**Visit note: load board exchange cart**

The customer is a small firm that builds handling gear for semiconductor test floors, to order, one site at a time. Operators there change tester load boards by hand, and drop some. They need a wheeled cart that one person pushes, and that lifts boards, turns them over and rotates them flat. About 30 a year, with no tooling charge per site.

**Boards and stations (given)**
- Two boards per trip, 20 kg each, so that old and new swap at the station.
- Frame 444 x 340 mm and 50 thick. Guide holes of 10.3 and 8.3 mm, 456 apart, in an ear at each end. Two slots at each end, 86 apart, for 12 mm bolts.
- Seats face up, 900 to 1,050 mm above the floor, up to 1° out of level both ways. Four posts, 480 x 440 mm apart, stand 40 mm above each seat.
- The test head is 700 mm wide. Its near side is 220 mm from the board's centre. The floor below is clear 200 mm high, to 500 mm past that centre.
- Heads line both sides of a 1,500 mm aisle, with 500 mm gaps. Parking may be 50 mm too near or too far.

**Targets**
- Pushed: at most 1,400 x 1,150 mm whichever way the wheels point, and 1,450 high, to see over.
- Empty mass at most 190 kg.
- Any half turn within 5 s.
- An 8 h shift without mains; 24 V, 500 W at most.
- The handle stands a 400 N shove.
- No board falls or comes free in mid-air, even without power, and every board can then be recovered by hand.
- Two-channel stop to ISO 13849-1. Everything that touches a board is earthed against static.
- Parts and labour under 25,000 euros.

**Maker:** a general machine shop with mills, lathes, saws, welding and printers. Suppliers nearby do sheet metal, castings, forgings, mouldings, extrusions, gears, springs, coating and circuit boards.

The designer's answer:

**What the station asks**

The worst case for the structure is two 20 kg boards with the arm run out. I estimate 29 kg for the head with its grippers, 10 kg for the arm and 25 kg for the lifting mast. That puts 69 kg at the arm's end and 104 kg on the lift. The worst case for the turn-over drive is one board alone, because two balance each other.

**1. Two boards back to back**

Side by side along the arm, the second board's centre would lie at least 142 + 340 = 482 mm from the swivel axis, outside the wheels. Back to back, one half turn swaps old for new. The grippers sit above and below one head, with each board's outer face 240 mm from the turn-over axis.

**2. Keep the load inside the wheels**

- A counterweight would cost mass, so the base rolls under the test head instead. An 8 mm steel plate has its deck at 70 mm and four ears raised to 132 mm over the castors.
- The board's centre reaches 262 mm. With a castor trailing inwards, its contact is still 400 - 38 = 362 mm out.

**3. Serve both sides of a narrow aisle**

- The cart's diagonal is about 1.6 m, so it can't turn round in 1.5 m. The tower swivels by hand on a crossed roller ring, and a plunger locks it ahead and to either side.
- The tower's front slopes back. At 200 mm height it leaves 247 mm to a board held at 142 mm.

**4. Lift far enough to turn over above the station**

- The gripper ends sweep a radius of 380 mm. With the axis at 1,493 mm they pass at 1,113 mm, over posts at 1,090. The lowest axis height, 1,043 mm, keeps the cart low on the move. That makes 450 mm of stroke.
- 104 kg asks 1,020 N. The 0.64 N m motor, through a 2 to 1 belt and a 5 mm ball screw, gives 0.64 x 2 x 0.87 x 2π / 0.005 = 1,400 N.
- A belt can break, so a second brake of 4 N m sits on the screw itself, against about 0.7 N m of load.
- Four size 20 carriages stand 182 mm apart in height. About 500 N m loads each with 1.4 kN, of 17.8 kN.

**5. Turn over with the cables inside**

- One board asks 20 x 9.81 x 0.217 = 43 N m. A hollow strain wave unit, 100 to 1 behind a 3 to 1 belt, gives 100 N m at 60°/s. A solid-shaft gearbox would put the cables outside, where half a turn each way winds them up.
- This belt can break too, and the motor's brake sits ahead of it, so a single board could swing down. Before any cart is released, the reducer's input shaft must get a brake of its own that closes when the belt breaks. Holding one board there asks only 43 / 100 = 0.43 N m. Still to be worked out are a brake that leaves the cables their way, in the 45 mm between the belt pulley and the mast's back; a sensor that tells when the shaft no longer follows the motor; and a hand release, as the key at the motor then turns nothing.
- The arm's moment, 9.81 x (69 x 0.545 + 10 x 0.23) = 391 N m, enters the mast through two 8 mm dowels per side, 100 mm apart: 1.96 kN each, 39 MPa in shear.

**6. A fork, so both faces stay free**

- A central arm would take up one gripper's side. Two aluminium prongs, 18 x 50 mm, carry the head between them on profile rails.
- The hard case is the fork on edge. At the last rail hole, 338 N x 374 mm / 2,430 mm³ = 52 MPa, against a yield of 240.
- The head runs 60 mm in and 120 mm out on a self-locking lead screw, which takes up the parking error.

**7. Rotate the boards cheaply**

The cost aim decides here. Stock worm sets of 120 to 1 replace two more strain wave units. Each gives 0.2 x 120 x 0.35 = 8 N m at 60°/s and locks itself. The hooks clear the fork's flange only with the head run out, so rotation waits for that.

**8. A grip that can't let go in mid-air**

- Four 12 mm brass bolts hold each board. At twice the rated load each carries 98 N, and bends to 98 x 35 / 170 = 20 MPa.
- Small self-locking actuators move them. Sprung hooks feel for the station's posts, and their rods block the bolts until the posts push them back.
- One guide pin of each pair is slimmer, so a reversed board can't seat.

**9. Follow a tilted seat without a floppy board**

- Each gripper beam rocks 2.1° on a spherical bearing. Four caged springs of 346 N hold it level up to 2 x 346 x 0.040 = 28 N m along the beam. A board on edge, with the gripper, asks about 24.
- Across the beam they hold only 9 N m, so the turn-over runs only with the beams square to the fork.

**10. Power, stop and cables**

- The battery holds 384 Wh. At an average of about 40 W that is 9.6 h.
- The stop button and a three-position enabling switch act through a two-channel safety relay on drive power, torque and brakes.
- Console cables run down the right post, under the deck and up through the swivel. A hanging loop feeds the mast, and another loop feeds the head.
- Sprung brakes on the rear castors hold until the steering palm presses a lever.

**Making, at 30 a year**

- *Laser and brake:* base, ribs and covers, with straight bends, two of them in each ear. Powder coated.
- *Saw and weld:* the handle, from 50 x 30 x 2 tube.
- *Laser, then drilling jig:* tower side plates and mast cheeks, which are flat, with most holes square to the face. This avoids patterns and large machined weldments. The same jigs serve every site, without a tooling charge.
- *Milling from plate:* foot plate, spine, mast plates, fork, head, beams. Both lift rail shoulders are cut in one set-up, so the rails are parallel.
- *Turning:* hubs, pivots, pins and bolts.
- *Nylon powder printing:* junction box, motor covers and belt guard, which need no mould.
- *Bought:* castors, bearings, rails, screws, reducers, motors, actuators, battery, drives, switches.

**Assembly and service**

1. Weld and coat base and handle; fit castors, stops and slewing ring.
2. Fit hub, foot plate, left side plate, and the spine with its rails.
3. Fit the lift drive on its shelf, then the right side plate.
4. Screw the bare mast together, ream its dowel holes through both plates, part and coat it. Rebuild it with the turn-over drive, and hang it on the carriages.
5. Fit battery, controls and covers.
6. Bolt on the fork, slide in the head, then fit the lower gripper and the upper one.
7. Fit the console, connect the cables and test the stop circuit.

Without power, a 10 mm socket cranks the lift, and hexagon keys work the turn-over, rotation and locks. The battery comes out behind the rear cover.

**Check**

- *Two 20 kg boards:* met by the sums above; load test to follow.
- *Seats at 900 to 1,050 mm:* met; the lower board's face travels from 803 to 1,253 mm.
- *Turning over above the posts:* clears by 23 mm at the highest seat, 15 mm with it 1° out both ways.
- *Test head and clear floor:* met. Base and castors stay under 200 mm and reach at most 433 mm past the board's centre. The handle stands in the gap beside the head, 59 mm clear of it.
- *1° both ways:* the range is there, 1.4° combined of 2.1°; the touchdown against the springs is to be tested.
- *Parking ±50 mm:* met by the reach, if the swivel axis is aimed at 185 mm from the board's centre; nearer than 115 mm, the tower would touch the test head.
- *Size when pushed:* met; about 1,231 x 1,032 mm, and 1,283 high with the lift down.
- *Mass:* met by estimate, 150 kg empty; to be weighed. One person's push with both boards is to be measured.
- *Half turn in 5 s:* 3 s at full speed; ramps to be tested. Before a rotation the head may need up to 9 s more to run out; those 12 s miss the target. So the controls must still be made to run it out beforehand, as soon as the gripper is clear of the station and while the enabling switch is held. A rotation asked for in the first 7 s of a full run still misses the target. To close that, the reach must run its 180 mm in less than 2 s, to leave time for ramps, at over 90 mm/s instead of 20, with a drive that still locks.
- *8 h, 24 V, 500 W:* 8 h at 24 V is met by calculation, up to 384 / 8 = 48 W; the average draw is to be tested. 500 W isn't shown: the lift and turn-over motors give 370 W, and losses, brakes and starting peaks must be added, then the drives limited to suit.
- *400 N on the handle:* met by calculation at the posts' feet, with about 45 MPa of 235; the ears below them are to be tested.
- *No drop, hand recovery:* missed if the turn-over belt breaks, as the model lacks the brake on the reducer's input shaft. Otherwise provided on the lift, turn-over, rotation and locks, with the hooks pushed in by hand to free a lock; to be tested. The reach has no hand drive and needs none: turned face up and unlocked, a board lifts off wherever the head stands.
- *Two-channel stop and earthing:* two-channel only on the lift and turn-over, by contactor and torque-off. Reach, rotation and locks miss it, with that contactor alone, and need a second in series. The ISO 13849-1 level is still to be worked out. Contact blocks are earthed; lock bolts only through greased rails, so each lock plate needs a lead. Both to be tested.
- *25,000 euros:* not costed; parts and labour must be priced before release. Stock worm sets, jig-drilled plates and printed covers serve it.

Trade-offs I accept: nothing floats sideways, so the operator lines up along the aisle and the cart gives on its castors, by 5 mm at most; still to be tested. The levelling springs have only 4 N m in hand. The mast's reamed plates are a matched set, so if one is spoiled, all four are replaced.

design.py (build123d, millimetres) builds the pieces and their assembly, and ends with product, the parts list, where each made piece names the folder of its shop programs. Its other words: bodies: what moves as one, the first standing still; joins: how the copies of a body hold; joints: a tree, each at 0 in the pose drawn; stops: copies that meet at the end of a range; couples: gears, screws, belts and cables; followers: pushed along until they touch; rolls: how it runs on the floor; springs: their two ends; cables: drawn only; order: each copy with the way it comes from, and how far; show: about six seconds of the product at work; along: threaded on before the wire is fixed; carries: the load of its use; yearly: how many are made in a year; spec: the ratings, loads, sizes and flows of such a product; drives: what moves each axis; tools: tool points with their payload; unit: two parts of one bought reducer or screw; tolerances: datums, sizes and fits that matter, by piece. Part 1 of 6:

FILE: design.py
"""Load board exchange cart: a swivelling tower on four castors lifts, flips and turns two board grippers."""
import math
from contextlib import contextmanager

from build123d import *


X, Y, Z = Vector(1, 0, 0), Vector(0, 1, 0), Vector(0, 0, 1)
SIDES = (1, -1)
LOW = (Align.CENTER, Align.CENTER, Align.MIN)
HIGH = (Align.CENTER, Align.CENTER, Align.MAX)

# Metric screws
PITCH = {3: 0.5, 4: 0.7, 5: 0.8, 6: 1.0, 8: 1.25, 12: 1.75}
TAP_DRILL = {3: 2.5, 4: 3.3, 5: 4.2, 6: 5.0, 8: 6.8, 12: 10.2}
CLEAR = {3: 3.4, 4: 4.5, 5: 5.5, 6: 6.6, 8: 9.0}
COUNTERBORE = {3: 6.5, 4: 8.0, 5: 10.0, 6: 11.0, 8: 15.0}
CAP_HEAD = {3: 5.5, 4: 7.0, 5: 8.5, 6: 10.0, 8: 13.0}
BUTTON_HEAD = {3: (5.7, 1.65), 4: (7.6, 2.2), 5: (9.5, 2.75), 8: (14.0, 4.4)}
SUNK_HEAD = {4: 8.96, 5: 11.2}
KEY = {3: 2.5, 4: 3, 5: 4, 6: 5, 8: 6}
LEAD_IN = 0.5
SLIP, RUNNING = 0.04, 0.05  # a spigot, and a sliding pin, is this much under its bore
DOWEL_D, DOWEL_L, DOWEL_DEEP = 8, 24, 15
WASHER_T = {4: 0.8, 5: 1, 6: 1.6}


def polar(radius, angle):
    return radius * math.cos(math.radians(angle)), radius * math.sin(math.radians(angle))


def ring_of(diameter, count, start=0):
    return [polar(diameter / 2, start + 360 * k / count) for k in range(count)]


def belt_centres(pitch, teeth, small, large):
    """Centre distance of an endless belt on two pulleys."""
    step, centres = (large - small) * pitch / (2 * math.pi), teeth * pitch / 3
    for _ in range(20):
        lean = math.asin(step / centres)
        centres = (teeth * pitch - (small + large) * pitch / 2 - 2 * lean * step) / (2 * math.cos(lean))
    return centres


# Base; origin on the floor under the swivel axis
BASE_T, BASE_BEND = 8, 10
DECK_Z, EAR_Z = 70, 132
WAIST_Y, NOTCH_X = 155, -188
# An ear: direction of its leg, distance of its web, its two edges, end of its straight part, castor, radius of its tip
FRONT_EAR = dict(angle=135, web=442, edges=(90, -76), straight=515, castor=(-432, 400), tip=35)
REAR_EAR = dict(angle=45, web=494, edges=(42, -158), straight=515, castor=(428, 400), tip=38)
DECK_BORE = 160
RIB_H, RIB_LEG, RIB_ANGLE, RIB_INSET, RIB_NOSE = 30, 282, 106.5, 8, 20
RIB_HOLES, RIB_HOLE = (70, 160, 250), 6.6
SIDE_RIB_TURN = 87.5
WEB_HOLE = (-83, 95)  # in the rear ears' webs: aside, and height
STOP_AT, STOP_D, STOP_H = (-188, 278), 36, 38
CASTOR_D, CASTOR_W, CASTOR_OFFSET, CASTOR_CUP, CASTOR_PEDAL = 100, 32, 38, 74, 114
PAD_D, PAD_T = 60, 4
CASTOR_H = EAR_Z - BASE_T - PAD_T
CASTOR_TRAIL = 120
AXLE_NUT = (13, 5)
# In each rear castor a spring presses a cone on the tread with 120 N, whichever way it trails. The cable lifts it clear, and it follows the tread as that wears
BRAKE_LIFT, BRAKE_WEAR, BRAKE_CONE, BRAKE_RIM, BRAKE_STEM = 5, 2.5, (8, 14, 18), 3, 8  # cone: its least radius, where it bears, and its largest
BOWDEN_D, BOWDEN_R, BOWDEN_LANE = 4, 50, -9  # its bends, and its place beside the console's cables in the handle
CLIP_D, CLIP_T, CLIP_ARM, RIVET_NUT = 8, 1, 10.5, (6, 7, 8.5)  # rivet nut: hole, head, length as set
CLIP_RISE = CLIP_D / 2 + CLIP_T
DECK_RUN, DECK_CLIPS, DECK_POST, LOOP_POST = -33, (140, 330), 25, 10  # the console's cables under the deck: angle, and radii of their clips

# Handle
LEAN = 14
POST_X, POST_Y, TUBE_W, TUBE_H, TUBE_WALL, TUBE_R = 435, 395, 50, 30, 2, 4
POST_L = 900  # foot to the middle of the bar
SHOE_T = 12
SHOE = [(466, 264), (466, 421), (402, 421), (402, 328)]
SHOE_SCREWS = [(414, 345), (456, 345), (455, 292)]
SHOE_DUCT, DUCT_W, DUCT_DEEP, DUCT_HOLE = (POST_X, 312), 14, 9, 22
CONSOLE_T, CONSOLE_H, CONSOLE_Y, CONSOLE_NOSE_Y, CONSOLE_FRONT = 2, 56, 205, 108, -84
CONSOLE_TOP_SCREWS, CONSOLE_FLOOR_SCREWS = 180, 150
SCREEN_AT, SCREEN_W, SCREEN_L, SCREEN_DEEP = -28, 72, 120, 12
SCREEN_WINDOW, SCREEN_WINDOW_R, SCREEN_WINDOW_DEEP = [(-TUBE_W, -SCREEN_L / 2 - 4, 0), (SCREEN_AT + SCREEN_W / 2 + 2, SCREEN_L / 2 + 4, 0)], 6, SCREEN_DEEP + 4
BUTTON_AT, BUTTON_HOLE = (-46, -92), 22.3
# One hand holds the enabling switch while the other works the screen. Each: place, head, rise and depth
KEYS, KEY_THREAD, KEY_NUT = {"Reset button": ((-46, 86), 18, 2, 26), "Enabling switch": ((-46, 122), 20, 8, 30)}, (16, 15), (18, 3)
# The brake lever lies on the bare bar, and the palm that steers presses it down. 120 N x 32 / 105 = 37 N at 105 from its pivot, 47 N with the cables' friction
LEVER_Y, LEVER_PIVOT, LEVER_L, LEVER_ARM, LEVER_SWING = 228, 11, 150, 32, 18
LEVER_W, LEVER_T, LEVER_NOSE, LEVER_FOOT, LEVER_STOP = 14, 10, 8, 4, 24
LEVER_SCREWS, LEVER_SLOT, SLOT_R = [(s * 15, 22) for s in SIDES], [(-6, LEVER_Y - 14, 0), (6, LEVER_Y + 36, 0)], 5.5

# Swivel: crossed roller ring as bore, outside, width, roller circle, inner and outer screw circle, screw, holes, sink
SLEW = dict(bore=90, outside=210, width=25, rollers=147.5, inner=112, outer=187, m=8, count=12, sink=8.6, start=15)
SLEW_PIN, SLEW_WASHER = (5, 16), 1.2  # three pins centre the ring to the index holes; the washers keep its screws below the deck
SLEW_PINS = ring_of(SLEW["outside"] + SLEW_PIN[0] + 0.16, 3)
HUB_D, HUB_BORE, HUB_SPIGOT = 136, 60, 4
INDEX_R, INDEX_PIN, INDEX_HOLE, INDEX_TRAVEL, INDEX_THREAD = 96, 6, 6.3, 6, 25

# Tower
TOWER_X, PLATE_T = 150, 12
INNER_X = TOWER_X - PLATE_T
FOOT_Z, FOOT_TOP, TOWER_TOP = 74, 96, 1126
TOE_Y, FRONT_Y, REAR_Y = -115, 266, 424
SPINE_Y = REAR_Y - PLATE_T
SPINE_Z = 185  # the battery comes out under it
SLOPE = [(FRONT_Y, 868), (96, 154), (1, 154), (-64, FOOT_TOP)]
SLING_HOLE, SLING_AT = 10, (303, 1095)
TOWER_CORNER, COVER_T, COVER_TOP, COVER_NOTCH = 30, 2, 890, 34
COVER_SCREW_Z, TOE_SCREWS = 881, [(s * 84, -98) for s in SIDES]
FOOT_SCREWS = [(392 - 96 * k, (FOOT_Z + FOOT_TOP) / 2) for k in range(6)]
SPINE_SCREWS = [(SPINE_Y + PLATE_T / 2, 1066 - 122 * k) for k in range(8)]
SHELF_Z, SHELF_Y = 223, (170, 400)
SHELF_TOP = SHELF_Z + PLATE_T
SHELF_SCREWS = [(y, SHELF_Z + PLATE_T / 2) for y in (246, 360)]
TIE_D, TIES = 16, [(163, 351), (248, 726)]
FOOT_DOWEL, SIDE_BLANKS = (56, (FOOT_Z + FOOT_TOP) / 2), [(301, 604), (248, 604), (297, 400)]  # blanks: screws that close the threads for accessories
BACK_T, BACK_X, BACK_DEEP, BACK_Z = 1.5, 147, 40, 80
BACK_POSTS = [(s * 122, z) for s in SIDES for z in (240, 610, 1050)]
MAIN_SWITCH_AT, CHARGE_AT = (-40, 960), (40, 960)
SPINE_WAYS, WAY_D = [(45, 290), (-50, 720)], 24
BATTERY, BATTERY_Y, BATTERY_SINK = (181, 167, 77), 318, 4
BATTERY_PLUG, BATTERY_PLUG_AT = (26, 10, 14), (52, 135)
STRAP_T, STRAP_W, STRAP_L, STRAP_SCREWS = 2, 60, 94, [(s * 18, SPINE_Z + 11) for s in SIDES]
CAP_T, CAP_GAP, TOWER_CAP_SCREWS = 2, 3, [(s * 70, SPINE_Y + PLATE_T / 2) for s in SIDES]
# Bought modules: middle, and size as length over the case, width, height
RELAY_AT, RELAY = (-55, 165), (70, 45, 70)
CONTACTOR_AT, CONTACTOR = (50, 165), (60, 45, 60)
LIFT_DRIVE_AT, LIFT_DRIVE = (-40, 300), (110, 75, 30)
FUSES_AT, FUSES = (30, 800), (70, 40, 30)
TRUNK_FUSE_AT, TRUNK_FUSE = (-112, 520), (60, 24, 30)
CHOPPER_AT, CHOPPER = (70, 390), (80, 40, 28)
MODULE_EAR, EAR_T = 7, 3
CONTROL_AT, CONTROL, BOARD_T, BOARD_EDGE, BOARD_POST = (0, 520), (150, 100), 1.6, 5, 8

CONTROL_PLUGS = {"plus": (52.5, 43), "minus": (47.5, 43), "high limit": (20, 43), "relay": (54, -43), "console": (24, -43), "bus": (-6, -43), "low limit": (-36, -43)}

# Profile rails, to the usual catalogue sizes
RAIL_20 = dict(w=20, h=17.5, waist=14.6, pitch=60, m=5, hole=6, head=9.5, sink=8.5, top=30, gap=4.6, wide=44, long=78, block=50.5, bx=36, by=32, deep=6)
RAIL_12 = dict(w=12, h=8, waist=10, pitch=25, m=3, hole=3.5, head=6, sink=4.5, top=13, gap=3, wide=27, long=45.4, block=32.4, bx=20, by=20, deep=3.5)

# Lift
LIFT_DOWN, LIFT_UP = 250, 200
LIFT_RAIL_X, LIFT_RAIL_Z, LIFT_RAIL_L, LIFT_RAIL_HOLES = 98, 755, 710, 12
LIFT_CARRIAGES = (LIFT_RAIL_Z - (LIFT_RAIL_L - RAIL_20["long"]) / 2 + LIFT_DOWN, LIFT_RAIL_Z + (LIFT_RAIL_L - RAIL_20["long"]) / 2 - LIFT_UP)
RAIL_STOP, RAIL_STOP_SCREWS, RAIL_STOP_SINK = (30, 14, 22), 8, 5
# Each rail lies in a rebate of the spine, against its inner shoulder; both shoulders are milled in one set-up
REBATE_W, REBATE_DEEP, REBATE_END = 31, 2, 378
SHOULDER_X, RAIL_SEAT_Y = LIFT_RAIL_X - RAIL_20["w"] / 2, SPINE_Y + REBATE_DEEP
RAIL_STOPS = [(s * (SHOULDER_X + REBATE_W / 2), LIFT_RAIL_Z + e * (LIFT_RAIL_L + RAIL_STOP[1]) / 2) for s in SIDES for e in SIDES]
SENSOR, SENSOR_SCREW, SENSOR_EYE = (24, 8, 8), 4, 9.5  # a proximity switch; its screws and its eye from its middle
LIMIT_X, LIMIT_POST, LIMIT_EARLY = -66, 18, 6  # the limit switches look at the mast's back across 2, and its lower edge passes them 6 before the stops
SCREW_Y, SCREW_D, SCREW_LEAD, SCREW_L = 318, 20, 5, 592
NUT_D, NUT_FLOAT, NUT_PCD, NUT_ANGLES = 36, 1, 47, (0, 45, 135, 180, 225, 315)
SUPPORT_PILOT, SUPPORT_PCD, SUPPORT_H = 40, 50, 22
# A spring brake on the screw itself: 4 N m, against the 0.7 N m of the mast with two boards
HOLD = dict(outside=87, long=42.3, pcd=72, flange=6, disc=6, air=0.2, disc_d=60, bore=26, hub=(24, 18), post=25)
HOLD_KEY = (5, 14, 3)  # square, long, and deep in the screw
# Without power the lift is cranked, 5 a turn, with a 10 mm socket through a plugged hole in the right side plate. The brakes slip: 4 + 2 x 1.3 + 0.7 = 7.3 N m, or 30 N on a ratchet of 250
BEVEL = dict(flange=5, body=62, high=48, hub=28, axis=26, boss=(26, 36), output=18, end=48, socket=20)
BEVEL_KEY, CRANK_AF, CRANK_END, CRANK_HOLE, PLUG = (6, 20, 3.5), 10, 143, 16, (20, 1.5, 6)  # plug: head, its height, and shank
HOLD_Z = SHELF_TOP + HOLD["post"]
BEVEL_Z = HOLD_Z + HOLD["long"]
CRANK_AT = (SCREW_Y, BEVEL_Z + BEVEL["axis"])
LIFT_BELT = dict(pitch=5, teeth=70, small=20, large=40, wide=15)
LIFT_BELT_Z = 198
LIFT_MOTOR_Y = SCREW_Y - belt_centres(5, LIFT_BELT["teeth"], LIFT_BELT["small"], LIFT_BELT["large"])
LIFT_MOTOR = dict(flange=60, body=58, long=130, pilot=50, pcd=70, m=4, shaft=12, out=42)
BELT_SET, SLOT_W = (-1, 7), 5  # a belt's motor slides this far towards the large pulley
CLAMP_T, CLAMP_W, CLAMP_BORE = 5, 64, 40

# Mast
AXIS_Z = 1293
MAST_X, MAST_Y, MAST_Z = 135, (271, 410), (620, 1380)
MAST_IN = MAST_X - PLATE_T
MAST_BACK_Y = RAIL_SEAT_Y - RAIL_20["top"] - PLATE_T
FACE_T, FACE_H = 24, MAST_Z[1] - AXIS_Z
FACE_RECESS = (98, 34, 76, 6)  # from the middle, wide, high, deep
FACE_BLANKS, RECESS_BLANK = [(113, s * 59) for s in SIDES], (108, 0)
BACK_EDGE_Z = MAST_Z[0] - 6
LIMITS = [(LIMIT_X, BACK_EDGE_Z + lift - SENSOR_EYE) for lift in (LIMIT_EARLY - LIFT_DOWN, LIFT_UP - LIMIT_EARLY)]
FLOOR_T, LID_T, SKIRT_T, SKIRT_Z = 20, 3, 1.5, (640, 1072)
MOTOR_PLATE_Y, MOTOR_PLATE_Z = 332, (1075, 1200)
FACE_SCREWS = [(MAST_Y[0] + FACE_T / 2, AXIS_Z + z) for z in (-76, -25, 25, 76)]
BACK_SCREWS = [(MAST_BACK_Y + PLATE_T / 2, 1334 - 101 * k) for k in range(8)]
FACE_DOWELS = [(MAST_Y[0] + FACE_T / 2, AXIS_Z + s * 50) for s in SIDES]
BACK_DOWEL = (MAST_BACK_Y + PLATE_T / 2, 1280)
FLOOR_SCREWS = [(y, MAST_Z[0] + FLOOR_T / 2) for y in (290, 345)]
MOTOR_PLATE_SCREWS = [(MOTOR_PLATE_Y + PLATE_T / 2, z) for z in (1090, 1185)]
LID_SCREWS, SKIRT_SCREWS = (300, 392), (660, 860, 1055)
MAST_WAY = (50, 960)
HOOD_X, HOOD_Y, HOOD_Z, HOOD_T, HOOD_FOOT = (-37.5, 81.5), 409, 915, 1.5, 18
HOOD_SCREWS = [(x, z) for x in (HOOD_X[0] - 11, HOOD_X[1] + 11) for z in (940, 1150, 1360)]
LOOP_CLIPS = [(SPINE_WAYS[1][0] - 2, 680), (MAST_WAY[0], 922)]  # on the spine, and on the mast

# Flip: hollow strain wave unit, size 32
WAVE = dict(flange=147, t=11, pcd=132, body=115, deep=32.5, out=25, face=97, out_pcd=72, end=39.5, end_d=54, in_pcd=45, bore=36, ratio=100)
FLIP_BELT = dict(pitch=3, teeth=150, small=24, large=72, wide=9)
FLIP_BELT_Y = 318
FLIP_MOTOR_ANGLE = -76
FLIP_MOTOR_AT = Vector(0, 0, AXIS_Z) + Plane.XZ.from_local_coords(polar(belt_centres(3, FLIP_BELT["teeth"], FLIP_BELT["small"], FLIP_BELT["large"]), FLIP_MOTOR_ANGLE))
FLIP_MOTOR = dict(body=80, long=62, pilot=28, pcd=56, m=4, shaft=8, out=32)
FLIP_KEY, FLIP_KEY_HOLE = 4, 10  # without power a hexagon key turns the motor's shaft through the belt guard, against the 1 N m of its brake
FLIP_DRIVE_AT, FLIP_DRIVE = (-74, 1108), (66, 60, 45)
GUARD_X, GUARD_Z, GUARD_SCREWS = (-26, 92), (1118, 1205), [(20, 1109), (70, 1109)]
FLIP_HUB_D, FLIP_SPIGOT, FLIP_REGISTER = 104, 60, 2.5
SLEEVE_D, SLEEVE_BORE, SLEEVE_COLLAR, SLEEVE_END = 33, 29, (44, 3), 334

# Fork; origin on the flip axis, above the swivel axis
FORK_X, PRONG_T, PRONG_H, PRONG_TIP, PRONG_CORNER = 98, 18, 50, -320, 6
PRONG_IN = FORK_X - PRONG_T
FLANGE_Y, FLANGE_TOP = (186, 214), 100
ROOT_X, ROOT_Y, ROOT_R = 50, 150, 12
ROOT_SCREWS = [(x, z) for x in (60, 80) for z in (-14, 14)]
FORK_RAIL_Y, FORK_RAIL_L, FORK_RAIL_HOLES = -98, 444, 8
JUNCTION_X, JUNCTION_Y, JUNCTION_Z, PRINT_WALL = 92, 138, (26, FLANGE_TOP), 2.5
JUNCTION_SCREWS = [(s * (JUNCTION_X - 8), z) for s in SIDES for z in (JUNCTION_Z[0] + 8, JUNCTION_Z[1] - 8)]
GLAND_AT = (-20, 56)
# Two clips on the left prong turn the trunk back. From there 275 of it roll with the head, in bends of R36 or more, and stay within 40 of the flip axis where the grippers sweep, 55 from it
TRUNK_CLIPS, TRUNK_R, TRUNK_TOP, TRUNK_LOOP = [(17.5, 17.5), (38, -17.5)], 26, 50, 138
TERMINALS_AT, TERMINALS = (-20, 60), (70, 24, 22)
REACH_DRIVE_X, REACH_DRIVE = 38, (80, 26, 28)
REACH_OUT, REACH_IN, REACH_X, REACH_LEAD = 120, 60, 111, 2
REACH_MOTOR, REACH_PILOT, REACH_JOURNAL, REACH_BUSH = (22, 70), 10, 6, 10
REACH_COVER_X, REACH_COVER_T, BLOCK_T, BLOCK_SCREW_Z = 126, 1.5, 12, 16

# Head; origin at its middle, on the flip axis
HEAD_Y = -142
BODY_X, BODY_Y, BODY_Z = 40, (-72, 135), 48
POCKET_X, POCKET_Y, POCKET_R, WEB_Z = 28, (-52, 125), 10, (-24, -18)
CHEEK_X, CHEEK_Y = 60, (-68, 81)
TAIL_T, TAIL, TAIL_SCREWS = 3, [(100, BODY_Z), (133, 27)], [(74, s * 42) for s in SIDES]  # each cheek ends in two thin, sloping tails
CHEEK_SCREWS = [(y, s * 36) for y in (-35.5, 0, 35.5) for s in SIDES]
DOG_T, DOG_SCREWS, DOG_NUT_PCD = 10, [(14, 37), (30, 37)], 16
DOG_NECK, DOG_PLAY, DOG_OVERRUN = 6, 1, 25  # its slot in the cover is too narrow for a finger, and ends well beyond its travel
HATCH, HATCH_R = [(-22, 0, -10), (22, 0, 26)], 6  # the way to the head board's plugs
HEAD_COVER, HEAD_COVER_SCREWS = (70, 88, 2), [(0, s * 34) for s in SIDES]
DOG_Y = HEAD_Y + BODY_Y[1]
NUT_FLANGE = 4
END_BLOCK_Y = DOG_Y - REACH_OUT - BLOCK_T
MOTOR_BLOCK_Y = DOG_Y + DOG_T + NUT_FLANGE + REACH_IN
HEAD_BOARD, HEAD_BOARD_Y, HEAD_WAY = (52, 160), 36, 20
HEAD_PLUGS = {"trunk": (-12, 56), "safety": (20, 55), "upper motor": (20.5, -59), "lower motor": (-20.5, -59), "upper 1": (12, -62), "upper 2": (-12, -62), "lower 1": (-4, -62), "lower 2": (4, -62)}
BODY_GLAND = (10, 16)

# Rotary unit; z from the head's middle
HOUSING_R, HOUSING_Z = 75, (54, 105)
GEAR_BOX_X, GEAR_BOX_Y, GEAR_BOX_TOP = (50, 90), (-52, 56), 98
HOUSING_SCREWS = [(a * 35, b * 59) for a in SIDES for b in SIDES]
TURN = dict(bore=55, outside=120, width=15, rollers=85, inner=65, outer=105, m=5, count=8, sink=5.4, start=22.5)
TURN_Z = HOUSING_Z[1] - TURN["width"]
WHEEL_ROOM, WHEEL_ROOM_TOP, WEB_BORE = 126, 80, 92
WORM_X, WORM_Z, WORM_D, WORM_RATIO, WORM_BORE, WORM_WINDOW = 71, 72, 22, 120, 26, 19  # module 1: a lead angle of 2.6 degrees
WORM_L, WORM_HUB, WORM_SHAFT, WORM_COLLAR, WORM_PIN = 24, (18, 10), 10, 14, (3, 16)
WORM_SOCKET, WORM_SET_SCREW = (6, 17), 12  # for the motor's shaft, from the worm shaft's rear end
WHEEL_W, WHEEL_BORE, WHEEL_TUBE, WHEEL_SEAL, SEAL_SEAT = 12, 40, (28, 20), (40, 7), 7.3  # the leads pass the gear's room in the tube, which runs in a DIN 3760 shaft seal
# The turn motors' encoders are absolute over many turns, so a turn never homes. The edges of a cam of half a turn check them at 0 and 180 degrees, where the flip may run
CAM_D, CAM_LIFT, HOME_Z, HOME_GAP, HOME_SWITCH, HOME_FACE = 84, 3, 85, 1, (8, 45), (16, 1)
CAM_RUNOUT = (6, 7)  # at each end of the cam's low half: radius, and degrees that it takes
WORM_BEARINGS = (GEAR_BOX_Y[0] + 4, GEAR_BOX_Y[1] - 8.1)  # 8 wide, with 0.1 of end float
ADAPTER_T, ADAPTER_SCREWS, TURN_MOTOR_PCD = 8, [(58, 91), (82, 91)], 26
TURN_MOTOR, TURN_MOTOR_PILOT, TURN_SHAFT, MOTOR_COVER_END, MOTOR_COVER_T = (32, 82), 18, 5.98, 152, 2
LID_R = 73

# Gripper; x along the beam, z from the head's middle
BEAM_X, BEAM_Y, BEAM_Z = 292, 30, (118, 143)
BEAM_ROOT_X, BEAM_HUB_R, BEAM_HUB_Z = 100, 54, (109, 149)
BEAM_DUCT, BEAM_BRANCH, BEAM_WAY, BEAM_WAY_D = (12, 135, 206), 150, (192, -16), 10  # duct: wide, floor, end
CAP_SCREWS = [(0, s * 45) for s in SIDES]
# The beam rocks on a spherical plain bearing, far enough for 1.5 degrees of roll and pitch at once
BALL = dict(bore=25, outside=42, sphere=35.5, inner=20, outer=16)  # GE 25
BALL_Z, ROCK = 107, 2.1
BALL_GRIP = 0.05  # the outer ring is pressed into a seat this much smaller
PLATE_D, PLATE_Z, PLATE_LAND, CUP_D, CUP_TOP, CUP_LIP = 98, 112, 76, 50, 118, 37
ROCK_Z = PLATE_Z + round(PLATE_D / 2 * math.tan(math.radians(ROCK)), 2)
PIVOT_HEAD, PIVOT_BORE, PIVOT_BOSS, PIVOT_NECK, PIVOT_GRIP = (32, 4), 18, 30, 26, 0.05
CIRCLIP = dict(t=1.2, groove=23.9, slot=1.3, land=1.7)  # DIN 471, for 25
KEY_R, KEY_D, KEY_L, KEY_DEEP, KEY_HOLE = 42, 6, 16, 10, 6.5
# Four caged springs of 346 N hold the beam level. In pitch they give from 2 x 346 N x 40 = 28 N m on, 32 at 1.5 degrees: the rated board on edge, with the gripper, asks 24.
# In roll they give from 2 x 346 N x 13 = 9 N m on, before the edges of the blocks, with 2 x 90 N x 60 = 11, press their guide pins in
LEVEL_SPRING = dict(outer=16, wire=3.9, fitted_length=18)
LEVEL_FOOT, LEVEL_BUTTON, LEVEL_GUIDE, LEVEL_STEM, LEVEL_TRAVEL = (15, 3), (8, 0.6), 7.9, 6, 1.7
LEVEL_POCKET, LEVEL_ROOF, LEVEL_WASHER = 16.5, 4, (9, 0.8)
LEVEL_SEAT = PLATE_Z + LEVEL_FOOT[1] + LEVEL_SPRING["fitted_length"]
LEVEL_TOP = LEVEL_SEAT + LEVEL_ROOF
LEVEL_SPRINGS = [(a * 40, b * 13) for a in SIDES for b in SIDES]

LOCK_RAIL_X, LOCK_RAIL_L, LOCK_RAIL_HOLES = 232, 120, 5
LOCK_Z = sum(BEAM_Z) / 2
LOCK_TRAVEL, LOCK_CARRIAGE_X = 10, 247
LOCK_X, LOCK_T, LOCK_Y, LOCK_TOP = 294, 9, 54, 229
LOCK_IN = BEAM_Y + RAIL_12["top"]
LOCK_CHEEK_X, LOCK_CHEEK_Z = 224, (115, 146)
LOCK_NOTCH, LOCK_SLIT, LOCK_SLIT_HEAD = (30, 190), (6.6, 158, 182), 18
LOCK_SCREWS = [((LOCK_IN + LOCK_Y) / 2, LOCK_Z + s * 9) for s in SIDES]
BOLT_Y, BOLT_Z, BOLT_D, BOLT_COLLAR, BOLT_SPIGOT = 43, 217, 12, (22, 10), (14, 2)
BLOCK_X, BLOCK_Y, BLOCK_Z, BLOCK_CORNER, BLOCK_BEVEL = (205, 273), 60, (165, 192), 10, 14
LUG_X, LUG_TOP, BLOCK_STEP = 243, 234, (214, 183)
LUG_LEAD_IN = 4  # it leads the board's ears to the guide pins from 5 off
PIN_X, PIN_D, PIN_NOSE, PIN_TOP, PIN_HEAD, PIN_SEAT = 228, 12, 10, 232, (22, 3), 125
SLIM_NOSE, PIN_TAPER = 8, (3, 8)  # one pin of the two is slimmer, so that a board the wrong way round can't seat
GUIDE_TRAVEL, PIN_SCREW_Z = 4, 174
# 17 N/mm, and 90 N at rest: it keeps a locked board on its bolts, and cushions its setting down
ALIGN_SPRING = dict(wire=2.2, outer=18, active_coils=3, free_length=27.2, fitted_length=BLOCK_Z[0] - BEAM_Z[1], ends="closed")
SENSOR_Y = 34  # the board switch looks 45 far, past the tips of the guide pins: it sees a board that lies on them too
# A touch switch sees its block after 2 of the 4 of travel. From the first of a gripper's two the lift creeps, 8 at most, while the beam rocks; the second stops it
TOUCH_AT, TOUCH_POST = (246, -17), 9
TONGUE_T, TONGUE_W, TONGUE_X, TONGUE_BAR, TONGUE_SCREW_X, ROD_EYE_X = 3, 16, 195, (270, 290), 280, 201
TONGUE_Z, TONGUE_HOLE, FLAG_X, FLAG_Y = LOCK_CHEEK_Z[0] - TONGUE_T, 7, 241, (22, 31)
ACTUATOR_X, ACTUATOR_W, ACTUATOR_H = (104, 184), 18, 15
ACTUATOR_SCREWS = [(120, 14), (168, -14)]
OVERRIDE_X, OVERRIDE_KEY = 130, 3  # without power a hexagon key winds the lock open here, and turns the gripper by the screw in its worm's end
HOLDER_X, HOLDER_Y, HOLDER_Z, HOLDER_NECK, HOLDER_PAD_X = (208, 285), 20, (55, 111), 83, 254
HOLDER_SCREWS = [(215, s * 14.5) for s in SIDES] + [(236, s * 14.5) for s in SIDES]
# The hook slides in a slot between the holder's rib and its two cheeks. They take a knock on a tip, 150 N with less than 130 MPa, before the pin binds in its hole
HOOK_SLOT, HOLDER_RIB, HOLDER_EAR, FOOT_ROOM = 12.4, (14, 10), (8, 35, 8), 19  # rib: deep, wide; ear: deep, out to, high
HOOK_X, HOOK_T, HOOK_ROOT, HOOK_TIP, HOOK_PLAY = 249, 12, 55, 202, 1.4
HOOK = [(81, HOOK_ROOT), (227, 168), (227, HOOK_TIP), (214, HOOK_TIP), (209, 172), (66, 79), (54, 79), (32, 100), (HOLDER_Y + HOOK_PLAY, 100), (HOLDER_Y + HOOK_PLAY, HOLDER_NECK)]
TIP_Y, TIP_T, TIP_L, TIP_W = 220.5, 3, 30, 13
HOOK_PIN, HOOK_PIN_Z, HOOK_ROCK = (5, 30), 61, 2  # the hook rocks on it until both tips bear
FEELER_X, FEELER_TRAVEL, FEELER_D, FEELER_FOOT, FEELER_TOP = 264.5, 10, 6, (18, 10), 116.5
FEELER_BUSH, FEELER_WINDOW, WINDOW_X, WINDOW_R = (8, 8), (75, 99), (251, 276), 5.5  # two bushes, one each side of the window with the spring
SIGHT_SLOT = [(HOLDER_X[1], -6, FEELER_WINDOW[0] + 1), (FEELER_X + 5, 6, FEELER_WINDOW[1] - 1)]
E_CLIP, FEELER_SLEEVE, SLEEVE_FLANGE = dict(groove=5, outside=11, t=0.7), (9, 6.2), (12, 1)  # DIN 6799
# 2 N/mm: 12 N at rest, which is 2.5 times the weight of the hook, and 32 N pressed in
FEELER_SPRING = dict(wire=1.1, outer=12, active_coils=5, free_length=26, fitted_length=20, ends="closed")
FEELER_BED = FEELER_WINDOW[0] + SLEEVE_FLANGE[1]
FEELER_SEAT = FEELER_BED + FEELER_SPRING["fitted_length"]
E_CLIP_Z = FEELER_SEAT + WASHER_T[6]
SWITCH_X, SWITCH_Z, SWITCH, SWITCH_SCREWS = 224.5, 98, (33, 24, 13), 4
SWITCH_EYE = (232.5, 8)  # the flag reaches it in the last 2 of the lock's travel

FRAME_X, FRAME_Y, FRAME_Z, FRAME_WALL, PCB_T = 222, 170, (194, 240), 22, 4
PAYLOAD_KG = 20  # each board with its stiffener

SWIVEL_OVERRUN = round(math.degrees(math.atan2(STOP_AT[1], STOP_AT[0]) - math.acos(-(TOWER_X + STOP_D / 2) / math.hypot(*STOP_AT))), 2)


# Features, for use inside BuildPart. "out" is the way that the face looks.

def facing(point, out, x=None):
    out = Vector(out)
    return Location(Plane(point, x_dir=x or (Y if abs(out.X) > 0.9 else X), z_dir=out))


def block(x, y, z, mode=Mode.ADD):
    with Locations((min(x), min(y), min(z))):
        Box(abs(x[1] - x[0]), abs(y[1] - y[0]), abs(z[1] - z[0]), align=Align.MIN, mode=mode)


def boss(points, out, d, height, mode=Mode.ADD):
    with Locations(*[facing(p, out) for p in points]):
        Cylinder(d / 2, height, align=LOW, mode=mode)


def drill(points, out, d, depth):
    boss(points, -Vector(out), d, depth, Mode.SUBTRACT)


def countersink(points, out, d, mouth):
    with Locations(*[facing(p, out) for p in points]):
        Cone(d / 2, mouth / 2, (mouth - d) / 2, align=HIGH, mode=Mode.SUBTRACT)


def seat(points, out, d, depth):
    """A bore with a lead-in."""
    drill(points, out, d, depth)
    countersink(points, out, d, d + 2 * LEAD_IN)


def tap(points, out, m, depth):
    """A blind thread, with its core hole 2.5 pitches deeper."""
    drill(points, out, m, depth)
    drill(points, out, TAP_DRILL[m], depth + 2.5 * PITCH[m])


def dowel_holes(points, out):
    """Blind and reamed; the drill goes deeper than the reamer, and leaves its point."""
    core, deep = DOWEL_D - 0.2, DOWEL_DEEP + 0.5
    drill(points, out, DOWEL_D, DOWEL_DEEP)
    drill(points, out, core, deep)
    with Locations(*[facing(p, out) * Pos(0, 0, -deep) for p in points]):
        Cone(0, core / 2, 0.3 * core, align=HIGH, mode=Mode.SUBTRACT)


def counterbore(points, out, m, sink, through):
    drill(points, out, CLEAR[m], through)
    drill(points, out, COUNTERBORE[m], sink)


def sunk_hole(points, out, m, through):
    drill(points, out, CLEAR[m], through)
    countersink(points, out, CLEAR[m], SUNK_HEAD[m])


def outline(plane, points, radius=0):
    """A closed sketch. A third number in a point rounds that corner; radius rounds the others."""
    with BuildSketch() as sketch:
        with BuildLine():
            Polyline(*[p[:2] for p in points], close=True)
        make_face()
        for p in points:
            if r := p[2] if len(p) > 2 else radius:
                fillet(sketch.vertices().sort_by_distance((p[0], p[1], 0))[0], r)
    face = sketch.face()
    return plane * (face if face.normal_at().Z > 0 else -face)


def panel(plane, u, v, radius=0):
    return outline(plane, [(u[0], v[0]), (u[1], v[0]), (u[1], v[1]), (u[0], v[1])], radius)


def strip(plane, path, t, radius):
    """The section of a bent sheet: one face follows path, the metal lies to its left, radius is the inner one."""
    points = [Vector(*p) for p in path]
    ways = [(b - a).normalized() for a, b in zip(points, points[1:])]
    near, far = [], []
    for k, p in enumerate(points):
        a, b = ways[max(k - 1, 0)], ways[min(k, len(ways) - 1)]
        q = p + Z.cross(a + b) * (t / (1 + a.dot(b)))
        turn = a.cross(b).Z
        near.append((p.X, p.Y, 0 if abs(turn) < 1e-9 else radius + t * (turn > 0)))
        far.append((q.X, q.Y, 0 if abs(turn) < 1e-9 else radius + t * (turn < 0)))
    return outline(plane, near + far[::-1])


def slots(plane, points, angle, width, depth):
    """Slots for a belt's motor; angle points to the large pulley."""
    with BuildSketch(plane) as sketch:
        with Locations(*about(polar(sum(BELT_SET) / 2, angle), points)):
            SlotCenterToCenter(BELT_SET[1] - BELT_SET[0], width, rotation=angle)
    extrude(sketch.sketch, amount=depth, mode=Mode.SUBTRACT)


def turned(points):
    """Revolves a profile of (radius, z) about z."""
    revolve(outline(Plane.XZ, points), axis=Axis.Z)


def across(x):
    return Plane.YZ.offset(x)  # sketch in y, z; extrudes towards +x


def upright(y):
    return Plane.XZ.offset(-y)  # sketch in x, z; extrudes towards -y


def level(z):
    return Plane.XY.offset(z)


def on_x(x, points):
    return [(x, y, z) for y, z in points]


def on_y(y, points, z0=0):
    return [(x, y, z + z0) for x, z in points]


def on_z(z, points):
    return [(x, y, z) for x, y in points]


def about(middle, points):
    return [(middle[0] + a, middle[1] + b) for a, b in points]


def corners(a, b):
    return [(i * a / 2, j * b / 2) for i in SIDES for j in SIDES]


def both(points):
    return [(s * a, b) for s in SIDES for a, b in points]


def rail_holes(rail, count):
    return [(k - (count - 1) / 2) * rail["pitch"] for k in range(count)]


def ears(size, angle=0):
    return ring_of(size[0] + 2 * MODULE_EAR, 2, angle)


def board_holes(size):
    return corners(size[0] - 2 * BOARD_EDGE, size[1] - 2 * BOARD_EDGE)


# Base and handle

def ear_point(ear, along, aside):
    return tuple(Vector(along, aside).rotate(Axis.Z, ear["angle"]))[:2]


def on_deck_run(along, aside):
    return tuple(Vector(along, aside).rotate(Axis.Z, DECK_RUN))[:2]


def make_base_plate():
    under = DECK_Z - BASE_T
    rear, front = [[ear_point(ear, ear["web"] - BASE_BEND, e) for e in sorted(ear["edges"])] for ear in (REAR_EAR, FRONT_EAR)]
    half = [*rear, (0, WAIST_Y, BASE_BEND), *front]
    with BuildPart() as legs:
        for ear in (FRONT_EAR, REAR_EAR):
            web, (left, right) = ear["web"], ear["edges"]
            flat = web + BASE_T + BASE_BEND
            leg = Plane.XY.rotated((0, 0, ear["angle"]))
            edge = Plane(leg.from_local_coords((0, left, 0)), x_dir=leg.x_dir, z_dir=-leg.y_dir)
            joggle = strip(edge, [(web - 2 * BASE_BEND, under), (web + BASE_T, under), (web + BASE_T, EAR_Z - BASE_T), (ear["straight"], EAR_Z - BASE_T)], BASE_T, BASE_BEND)
            extrude(joggle & panel(edge, (web - BASE_BEND, flat), (0, 2 * EAR_Z)), amount=left - right, dir=edge.z_dir)
            with BuildSketch(level(EAR_Z - BASE_T)):
                roots = [Vector(ear_point(ear, ear["straight"], e)) for e in (right, left)]
                tip, touches = Vector(ear["castor"]), []
                for root, s in zip(roots, SIDES):
                    spread = math.degrees(math.acos(ear["tip"] / (root - tip).length))
                    touches.append(tip + (root - tip).normalized().rotate(Axis.Z, s * spread) * ear["tip"])
                with BuildLine():
                    Polyline(touches[1], roots[1], ear_point(ear, flat, left), ear_point(ear, flat, right), roots[0], touches[0])
                    ThreePointArc(touches[0], tip + leg.x_dir * ear["tip"], touches[1])
                make_face()
            extrude(amount=BASE_T, dir=Z)
    with BuildPart() as base:
        extrude(outline(level(under), [*half, (NOTCH_X, 0, BASE_BEND), *[(p[0], -p[1], *p[2:]) for p in half[::-1]]]), amount=BASE_T)
        add([legs.part, legs.part.mirror(Plane.XZ)])
        drill([(0, 0, DECK_Z)], Z, DECK_BORE, BASE_T)
        drill(on_z(DECK_Z, ring_of(SLEW["outer"], SLEW["count"], SLEW["start"])), Z, SLEW["m"], BASE_T)
        drill(on_z(DECK_Z, [polar(INDEX_R, a) for a in (90, 180, 270)]), Z, INDEX_HOLE, BASE_T)
        drill(on_z(DECK_Z, [on_deck_run(r, CLIP_ARM) for r in DECK_CLIPS]), Z, 4, BASE_T)
        drill(on_z(DECK_Z, SLEW_PINS), Z, SLEW_PIN[0], BASE_T)
        drill([(SHOE_DUCT[0], -SHOE_DUCT[1], EAR_Z)], Z, DUCT_W, BASE_T)
        for s in SIDES:
            drill([(STOP_AT[0], s * STOP_AT[1], DECK_Z)], Z, 8, BASE_T)
            drill([(x, s * y, EAR_Z) for x, y in (FRONT_EAR["castor"], REAR_EAR["castor"])], Z, 12, BASE_T)
            drill([(x, s * y, EAR_Z) for x, y in SHOE_SCREWS], Z, CLEAR[8], BASE_T)
            web_x, web_y = ear_point(REAR_EAR, REAR_EAR["web"], WEB_HOLE[0])
            drill([(web_x, s * web_y, WEB_HOLE[1])], -Vector(polar(1, s * REAR_EAR["angle"])), RIB_HOLE, BASE_T)
    return base.part


def make_castor_pad():
    """Welded under an ear and tapped with it, for a full diameter of thread."""
    with BuildPart() as pad:
        Cylinder(PAD_D / 2, PAD_T, align=LOW)
        Hole(6)
    return pad.part


def make_base_rib():
    """A V that opens towards +x; origin at the corner of its inner faces."""
    with BuildPart() as rib:
        extrude(strip(level(0), [polar(RIB_LEG, -RIB_ANGLE / 2), (0, 0), polar(RIB_LEG, RIB_ANGLE / 2)], BASE_T, BASE_BEND), amount=-RIB_H)
        for s in SIDES:
            way = Vector(polar(1, s * RIB_ANGLE / 2))
            leg = Plane((0, 0, 0), x_dir=way, z_dir=way.cross(Z))
            extrude(outline(leg, [(RIB_LEG - RIB_NOSE, -RIB_H), (RIB_LEG, -RIB_H), (RIB_LEG, RIB_NOSE - RIB_H)]), amount=BASE_T, both=True, mode=Mode.SUBTRACT)
            drill([way * d - Z * RIB_H / 2 for d in RIB_HOLES], leg.z_dir * s, RIB_HOLE, BASE_T)
    return rib.part


def make_handle_shoe(side):
    with BuildPart() as shoe:
        extrude(outline(level(0), [(x, side * y, r) for (x, y), r in zip(SHOE, (4, 14, 14, 8))]), amount=SHOE_T)
        drill([(POST_X, side * POST_Y, SHOE_T)], Z, DUCT_HOLE, SHOE_T)
        with BuildSketch():
            with Locations((POST_X, side * (POST_Y + SHOE_DUCT[1]) / 2)):
                SlotCenterToCenter(POST_Y - SHOE_DUCT[1], DUCT_W, rotation=90)
        extrude(amount=DUCT_DEEP, mode=Mode.SUBTRACT)
        drill([(x, side * y, SHOE_T) for x, y in SHOE_SCREWS], Z, 8, SHOE_T)
    return shoe.part


def make_left_shoe():
    return make_handle_shoe(1)


def make_right_shoe():
    return make_handle_shoe(-1)


def tube_section(plane, w, h):
    return panel(plane, (-w / 2, w / 2), (-h / 2, h / 2), TUBE_R) - panel(plane, (TUBE_WALL - w / 2, w / 2 - TUBE_WALL), (TUBE_WALL - h / 2, h / 2 - TUBE_WALL), TUBE_R - TUBE_WALL)


def make_handle_post(side):
    """Origin at the middle of its mitre; the tube runs down -z."""
    with BuildPart() as post:
        extrude(tube_section(level(TUBE_H), TUBE_W, TUBE_H), amount=POST_L + 2 * TUBE_H, dir=-Z)
        split(bisect_by=Plane((0, 0, 0), z_dir=(0, side, -1)))
        split(bisect_by=Plane((0, 0, -POST_L), z_dir=Z.rotate(Axis.Y, -LEAN)))
    return post.part


def make_left_post():
    return make_handle_post(1)


def make_right_post():
    return make_handle_post(-1)


BAR_NUTS = [([(0, s * CONSOLE_TOP_SCREWS, TUBE_H / 2) for s in SIDES], Z), ([(0, s * CONSOLE_FLOOR_SCREWS, -TUBE_H / 2) for s in SIDES], -Z), (on_z(TUBE_H / 2, about((0, LEVER_Y), LEVER_SCREWS)), Z)]


def make_handle_bar():
    top = TUBE_H / 2
    with BuildPart() as bar:
        extrude(tube_section(upright(0), TUBE_W, TUBE_H), amount=POST_Y + TUBE_H, both=True)
        for s in SIDES:
            split(bisect_by=Plane((0, s * POST_Y, 0), z_dir=(0, -s, 1)))
        # room for the screen, and the cables' way into the tube
        extrude(panel(level(top), *list(zip(*SCREEN_WINDOW))[:2], SCREEN_WINDOW_R), amount=-SCREEN_WINDOW_DEEP, mode=Mode.SUBTRACT)
        for points, out in BAR_NUTS:
            seat(points, out, RIVET_NUT[0], TUBE_WALL)
        extrude(panel(level(top), *list(zip(*LEVER_SLOT))[:2], SLOT_R), amount=-TUBE_WALL, mode=Mode.SUBTRACT)  # for the brake lever's nose
    return bar.part


CONSOLE_REAR = TUBE_W / 2
CONSOLE_PLAN = [(CONSOLE_REAR, -CONSOLE_Y), (CONSOLE_REAR, CONSOLE_Y), (-CONSOLE_REAR - 2, CONSOLE_Y), (CONSOLE_FRONT, CONSOLE_NOSE_Y), (CONSOLE_FRONT, -CONSOLE_NOSE_Y), (-CONSOLE_REAR - 2, -CONSOLE_Y)]


def inset(plan, amounts):
    """A convex plan, drawn anticlockwise, with each side moved in by its amount."""
    lines = []
    for a, b, amount in zip(plan, plan[1:] + plan[:1], amounts):
        way = (Vector(b) - Vector(a)).normalized()
        lines.append((Vector(a) + Z.cross(way) * amount, way))
    return [tuple(p + u * ((q - p).cross(v).Z / u.cross(v).Z))[:2] for (p, u), (q, v) in zip(lines[-1:] + lines[:-1], lines)]


def tray(plane, plan, heights, t, gap=0.6):
    """A sheet on plane with flanges bent up at radius t. plan is the flanges' inside, anticlockwise; a side of height 0 stays flat."""
    floor = inset(plan, [t if h else 0 for h in heights])
    extrude(outline(plane, floor), amount=t, dir=plane.z_dir)
    for a, b, h in zip(floor, floor[1:] + floor[:1], heights):
        if h:
            a, b = plane.from_local_coords(a), plane.from_local_coords(b)
            way = (b - a).normalized()
            section = Plane(a + way * gap, x_dir=way.cross(plane.z_dir), z_dir=-way)
            flange = strip(section, [(-t, 0), (2 * t, 0), (2 * t, h)], t, t) & panel(section, (0, 3 * t), (-t, h + t))
            extrude(flange, amount=(b - a).length - 2 * gap, dir=way)

def make_console_shell():
    """Origin in the middle of the handle bar."""
    top = TUBE_H / 2 + CONSOLE_T
    with BuildPart() as shell:
        tray(Plane((0, 0, top), x_dir=X, z_dir=-Z), CONSOLE_PLAN, [CONSOLE_H + CONSOLE_T, 0, *[CONSOLE_H + CONSOLE_T] * 3, 0], CONSOLE_T)
        extrude(panel(level(top), (SCREEN_AT - SCREEN_W / 2, SCREEN_AT + SCREEN_W / 2), (-SCREEN_L / 2, SCREEN_L / 2), 2), amount=-CONSOLE_T, mode=Mode.SUBTRACT)
        drill([(*BUTTON_AT, top)], Z, BUTTON_HOLE, CONSOLE_T)
        drill([(*at, top) for at, *_ in KEYS.values()], Z, KEY_THREAD[0] + 0.2, CONSOLE_T)
        drill([(0, s * CONSOLE_TOP_SCREWS, top) for s in SIDES], Z, CLEAR[4], CONSOLE_T)
    return shell.part


def make_console_floor():
    bottom = TUBE_H / 2 - CONSOLE_H
    lip = CONSOLE_H - TUBE_H - 0.5
    with BuildPart() as floor:
        tray(level(bottom), inset(CONSOLE_PLAN, [0.5, CONSOLE_T, 0.5, 0.5, 0.5, CONSOLE_T]), [0, lip, 0, 0, 0, lip], CONSOLE_T, gap=2.5)
        drill([(0, s * CONSOLE_FLOOR_SCREWS, bottom) for s in SIDES], -Z, CLEAR[4], CONSOLE_T)
    return floor.part


# Tower

def make_swivel_hub():
    """. Origin on the slewing ring's inner ring."""
    spigot, rise, c = (SLEW["bore"] - SLIP) / 2, FOOT_Z - DECK_Z + BASE_T, LEAD_IN
    low, high = 1 - HUB_SPIGOT, rise + HUB_SPIGOT - 1
    with BuildPart() as hub:
        turned([(HUB_BORE / 2, low), (spigot - c, low), (spigot, low + c), (spigot, 0), (HUB_D / 2, 0), (HUB_D / 2, rise), (spigot, rise), (spigot, high - c), (spigot - c, high), (HUB_BORE / 2, high)])
        drill(on_z(rise, ring_of(SLEW["inner"], SLEW["count"], SLEW["start"])), Z, CLEAR[8], rise)
    return hub.part


FOOT_SINK = 9


def make_foot_plate():
    t = FOOT_TOP - FOOT_Z
    with BuildPart() as foot:
        block((-INNER_X, INNER_X), (TOE_Y, REAR_Y), (FOOT_Z, FOOT_TOP))
        drill([(0, 0, FOOT_TOP)], Z, HUB_BORE, t)
        seat([(0, 0, FOOT_Z)], -Z, SLEW["bore"], HUB_SPIGOT)
        counterbore(on_z(FOOT_TOP, ring_of(SLEW["inner"], SLEW["count"], SLEW["start"])), Z, 8, FOOT_SINK, t)
        drill([(0, -INDEX_R, FOOT_TOP)], Z, 12, t)  # M12 x 1.5, for the index plunger
        tray_x, tray_y = BATTERY[0] / 2 + 0.5, BATTERY[1] / 2 + 0.5
        extrude(panel(level(FOOT_TOP), (-tray_x, tray_x), (BATTERY_Y - tray_y, BATTERY_Y + tray_y), 6.5), amount=-BATTERY_SINK, mode=Mode.SUBTRACT)
        tap(on_z(FOOT_TOP, TOE_SCREWS), Z, 5, 12)
        tap(on_z(FOOT_TOP, about(RELAY_AT, ears(RELAY)) + about(CONTACTOR_AT, ears(CONTACTOR))), Z, 4, 10)
        for s in SIDES:
            tap(on_x(s * INNER_X, FOOT_SCREWS), X * s, 5, 15)
            dowel_holes(on_x(s * INNER_X, [FOOT_DOWEL]), X * s)
    return foot.part


SIDE_SCREWS = FOOT_SCREWS + SPINE_SCREWS + SHELF_SCREWS + TIES


def make_side_plate(side):
    with BuildPart() as plate:
        profile = [(TOE_Y, FOOT_Z), (REAR_Y, FOOT_Z), (REAR_Y, TOWER_TOP), (FRONT_Y, TOWER_TOP, TOWER_CORNER), *SLOPE[:2], (*SLOPE[2], 2 * COVER_T), SLOPE[3], (TOE_Y, FOOT_TOP)]
        extrude(outline(across(side * INNER_X), profile), amount=side * PLATE_T)
        sunk_hole(on_x(side * TOWER_X, SIDE_SCREWS), X * side, 5, PLATE_T)
        drill(on_x(side * TOWER_X, [SLING_AT]), X * side, SLING_HOLE, PLATE_T)
        drill(on_x(side * TOWER_X, [FOOT_DOWEL]), X * side, DOWEL_D, PLATE_T)
        drill(on_x(side * TOWER_X, SIDE_BLANKS), X * side, 5, PLATE_T)
        countersink(on_x(side * TOWER_X, SIDE_BLANKS), X * side, 5, SUNK_HEAD[5])
        tap([(side * (TOWER_X - PLATE_T / 2), FRONT_Y, COVER_SCREW_Z)], -Y, 4, 10)
        if side > 0:
            drill(on_x(TOWER_X, [CRANK_AT]), X, CRANK_HOLE, PLATE_T)
    return plate.part


def make_left_side_plate():
    return make_side_plate(-1)


def make_right_side_plate():
    return make_side_plate(1)


LIFT_RAIL_SCREWS = both([(LIFT_RAIL_X, LIFT_RAIL_Z + z) for z in rail_holes(RAIL_20, LIFT_RAIL_HOLES)])
STOP_SCREWS = [(x + s * RAIL_STOP_SCREWS, z) for x, z in RAIL_STOPS for s in SIDES]
LOOP_POSTS = about((-CLIP_ARM, 0), LOOP_CLIPS)


def make_spine():
    """Carries the lift rails in front and the controls behind."""
    with BuildPart() as spine:
        block((-INNER_X, INNER_X), (SPINE_Y, REAR_Y), (SPINE_Z, TOWER_TOP))
        for s in SIDES:
            extrude(panel(upright(RAIL_SEAT_Y), (s * SHOULDER_X, s * (SHOULDER_X + REBATE_W)), (REBATE_END, TOWER_TOP + REBATE_W), 6.5), amount=REBATE_DEEP, mode=Mode.SUBTRACT)
        drill(on_y(SPINE_Y, LIFT_RAIL_SCREWS + STRAP_SCREWS), -Y, 5, PLATE_T)
        drill(on_y(SPINE_Y, STOP_SCREWS + BACK_POSTS + LOOP_POSTS[:1] + about(LIFT_DRIVE_AT, ears(LIFT_DRIVE)) + about(FUSES_AT, ears(FUSES))), -Y, 4, PLATE_T)
        drill(on_y(SPINE_Y, about(TRUNK_FUSE_AT, ears(TRUNK_FUSE, 90)) + about(CHOPPER_AT, ears(CHOPPER, 90))), -Y, 4, PLATE_T)
        tap(on_z(TOWER_TOP, TOWER_CAP_SCREWS), Z, 4, 10)
        drill(on_y(SPINE_Y, about(CONTROL_AT, board_holes(CONTROL)) + [(x, z + s * SENSOR_SCREW) for x, z in LIMITS for s in SIDES]), -Y, 3, PLATE_T)
        drill(on_y(SPINE_Y, SPINE_WAYS), -Y, WAY_D, PLATE_T)
        for s in SIDES:
            tap(on_x(s * INNER_X, SPINE_SCREWS), X * s, 5, 15)
    return spine.part


def make_tie_rod():
    """Keeps the side plates apart behind the front cover."""
    with BuildPart() as rod:
        Cylinder(TIE_D / 2, 2 * INNER_X)
        chamfer(rod.edges().filter_by(GeomType.CIRCLE), LEAD_IN)
        for s in SIDES:
            tap([(0, 0, s * INNER_X)], Z * s, 5, 15)
    return rod.part


def make_rail_stop():
    with BuildPart() as stop:
        Box(*RAIL_STOP, align=LOW)
        counterbore([(s * RAIL_STOP_SCREWS, 0, RAIL_STOP[2]) for s in SIDES], Z, 4, RAIL_STOP_SINK, RAIL_STOP[2])
    return stop.part


SUPPORT_SCREWS = about((0, SCREW_Y), ring_of(SUPPORT_PCD, 4, 45))
HOLD_SCREWS = ring_of(HOLD["pcd"], 3, 90)
LIFT_MOTOR_SCREWS = about((0, LIFT_MOTOR_Y), ring_of(LIFT_MOTOR["pcd"], 4, 45))


def make_drive_shelf():
    """Carries the lift motor, and the foot of the ball screw with its brake."""
    with BuildPart() as shelf:
        block((-INNER_X, INNER_X), SHELF_Y, (SHELF_Z, SHELF_TOP))
        seat([(0, SCREW_Y, SHELF_TOP)], Z, SUPPORT_PILOT, PLATE_T)
        slots(level(SHELF_Z), [(0, LIFT_MOTOR_Y)], 90, LIFT_MOTOR["pilot"] + 0.2, PLATE_T)
        drill(on_z(SHELF_TOP, SUPPORT_SCREWS), Z, 5, PLATE_T)
        drill(on_z(SHELF_TOP, about((0, SCREW_Y), HOLD_SCREWS)), Z, 4, PLATE_T)
        slots(level(SHELF_Z), LIFT_MOTOR_SCREWS, 90, SLOT_W, PLATE_T)
        for s in SIDES:
            tap(on_x(s * INNER_X, SHELF_SCREWS), X * s, 5, 15)
    return shelf.part


def make_crank_shaft():
    """Leads from the bevel gearbox to the right side plate."""
    with BuildPart() as shaft:
        with BuildSketch():
            RegularPolygon(CRANK_AF / 2, 6, major_radius=False)
        extrude(amount=CRANK_END - CRANK_START)
    return shaft.part


def make_motor_clamp():
    """The nut plate that slides under the shelf with the lift motor."""
    with BuildPart() as clamp:
        extrude(panel(level(0), (-CLAMP_W / 2, CLAMP_W / 2), (-CLAMP_W / 2, CLAMP_W / 2), 6), amount=CLAMP_T)
        Hole(CLAMP_BORE / 2)
        drill(on_z(CLAMP_T, ring_of(LIFT_MOTOR["pcd"], 4, 45)), Z, LIFT_MOTOR["m"], CLAMP_T)
    return clamp.part


BATTERY_TOP = FOOT_TOP - BATTERY_SINK + BATTERY[2]


def make_battery_strap():
    """Holds the battery down in its recess."""
    rear = REAR_Y + STRAP_T
    with BuildPart() as strap:
        extrude(strip(across(0), [(rear - STRAP_L, BATTERY_TOP), (rear, BATTERY_TOP), (rear, STRAP_SCREWS[0][1] + 10)], STRAP_T, STRAP_T), amount=STRAP_W / 2, both=True)
        drill(on_y(rear, STRAP_SCREWS), Y, CLEAR[6], STRAP_T)
    return strap.part


# Beside the mast's hood, the rails run in two channels
CHANNELS = [(-MAST_IN, HOOD_X[0]), (HOOD_X[1], MAST_IN)]
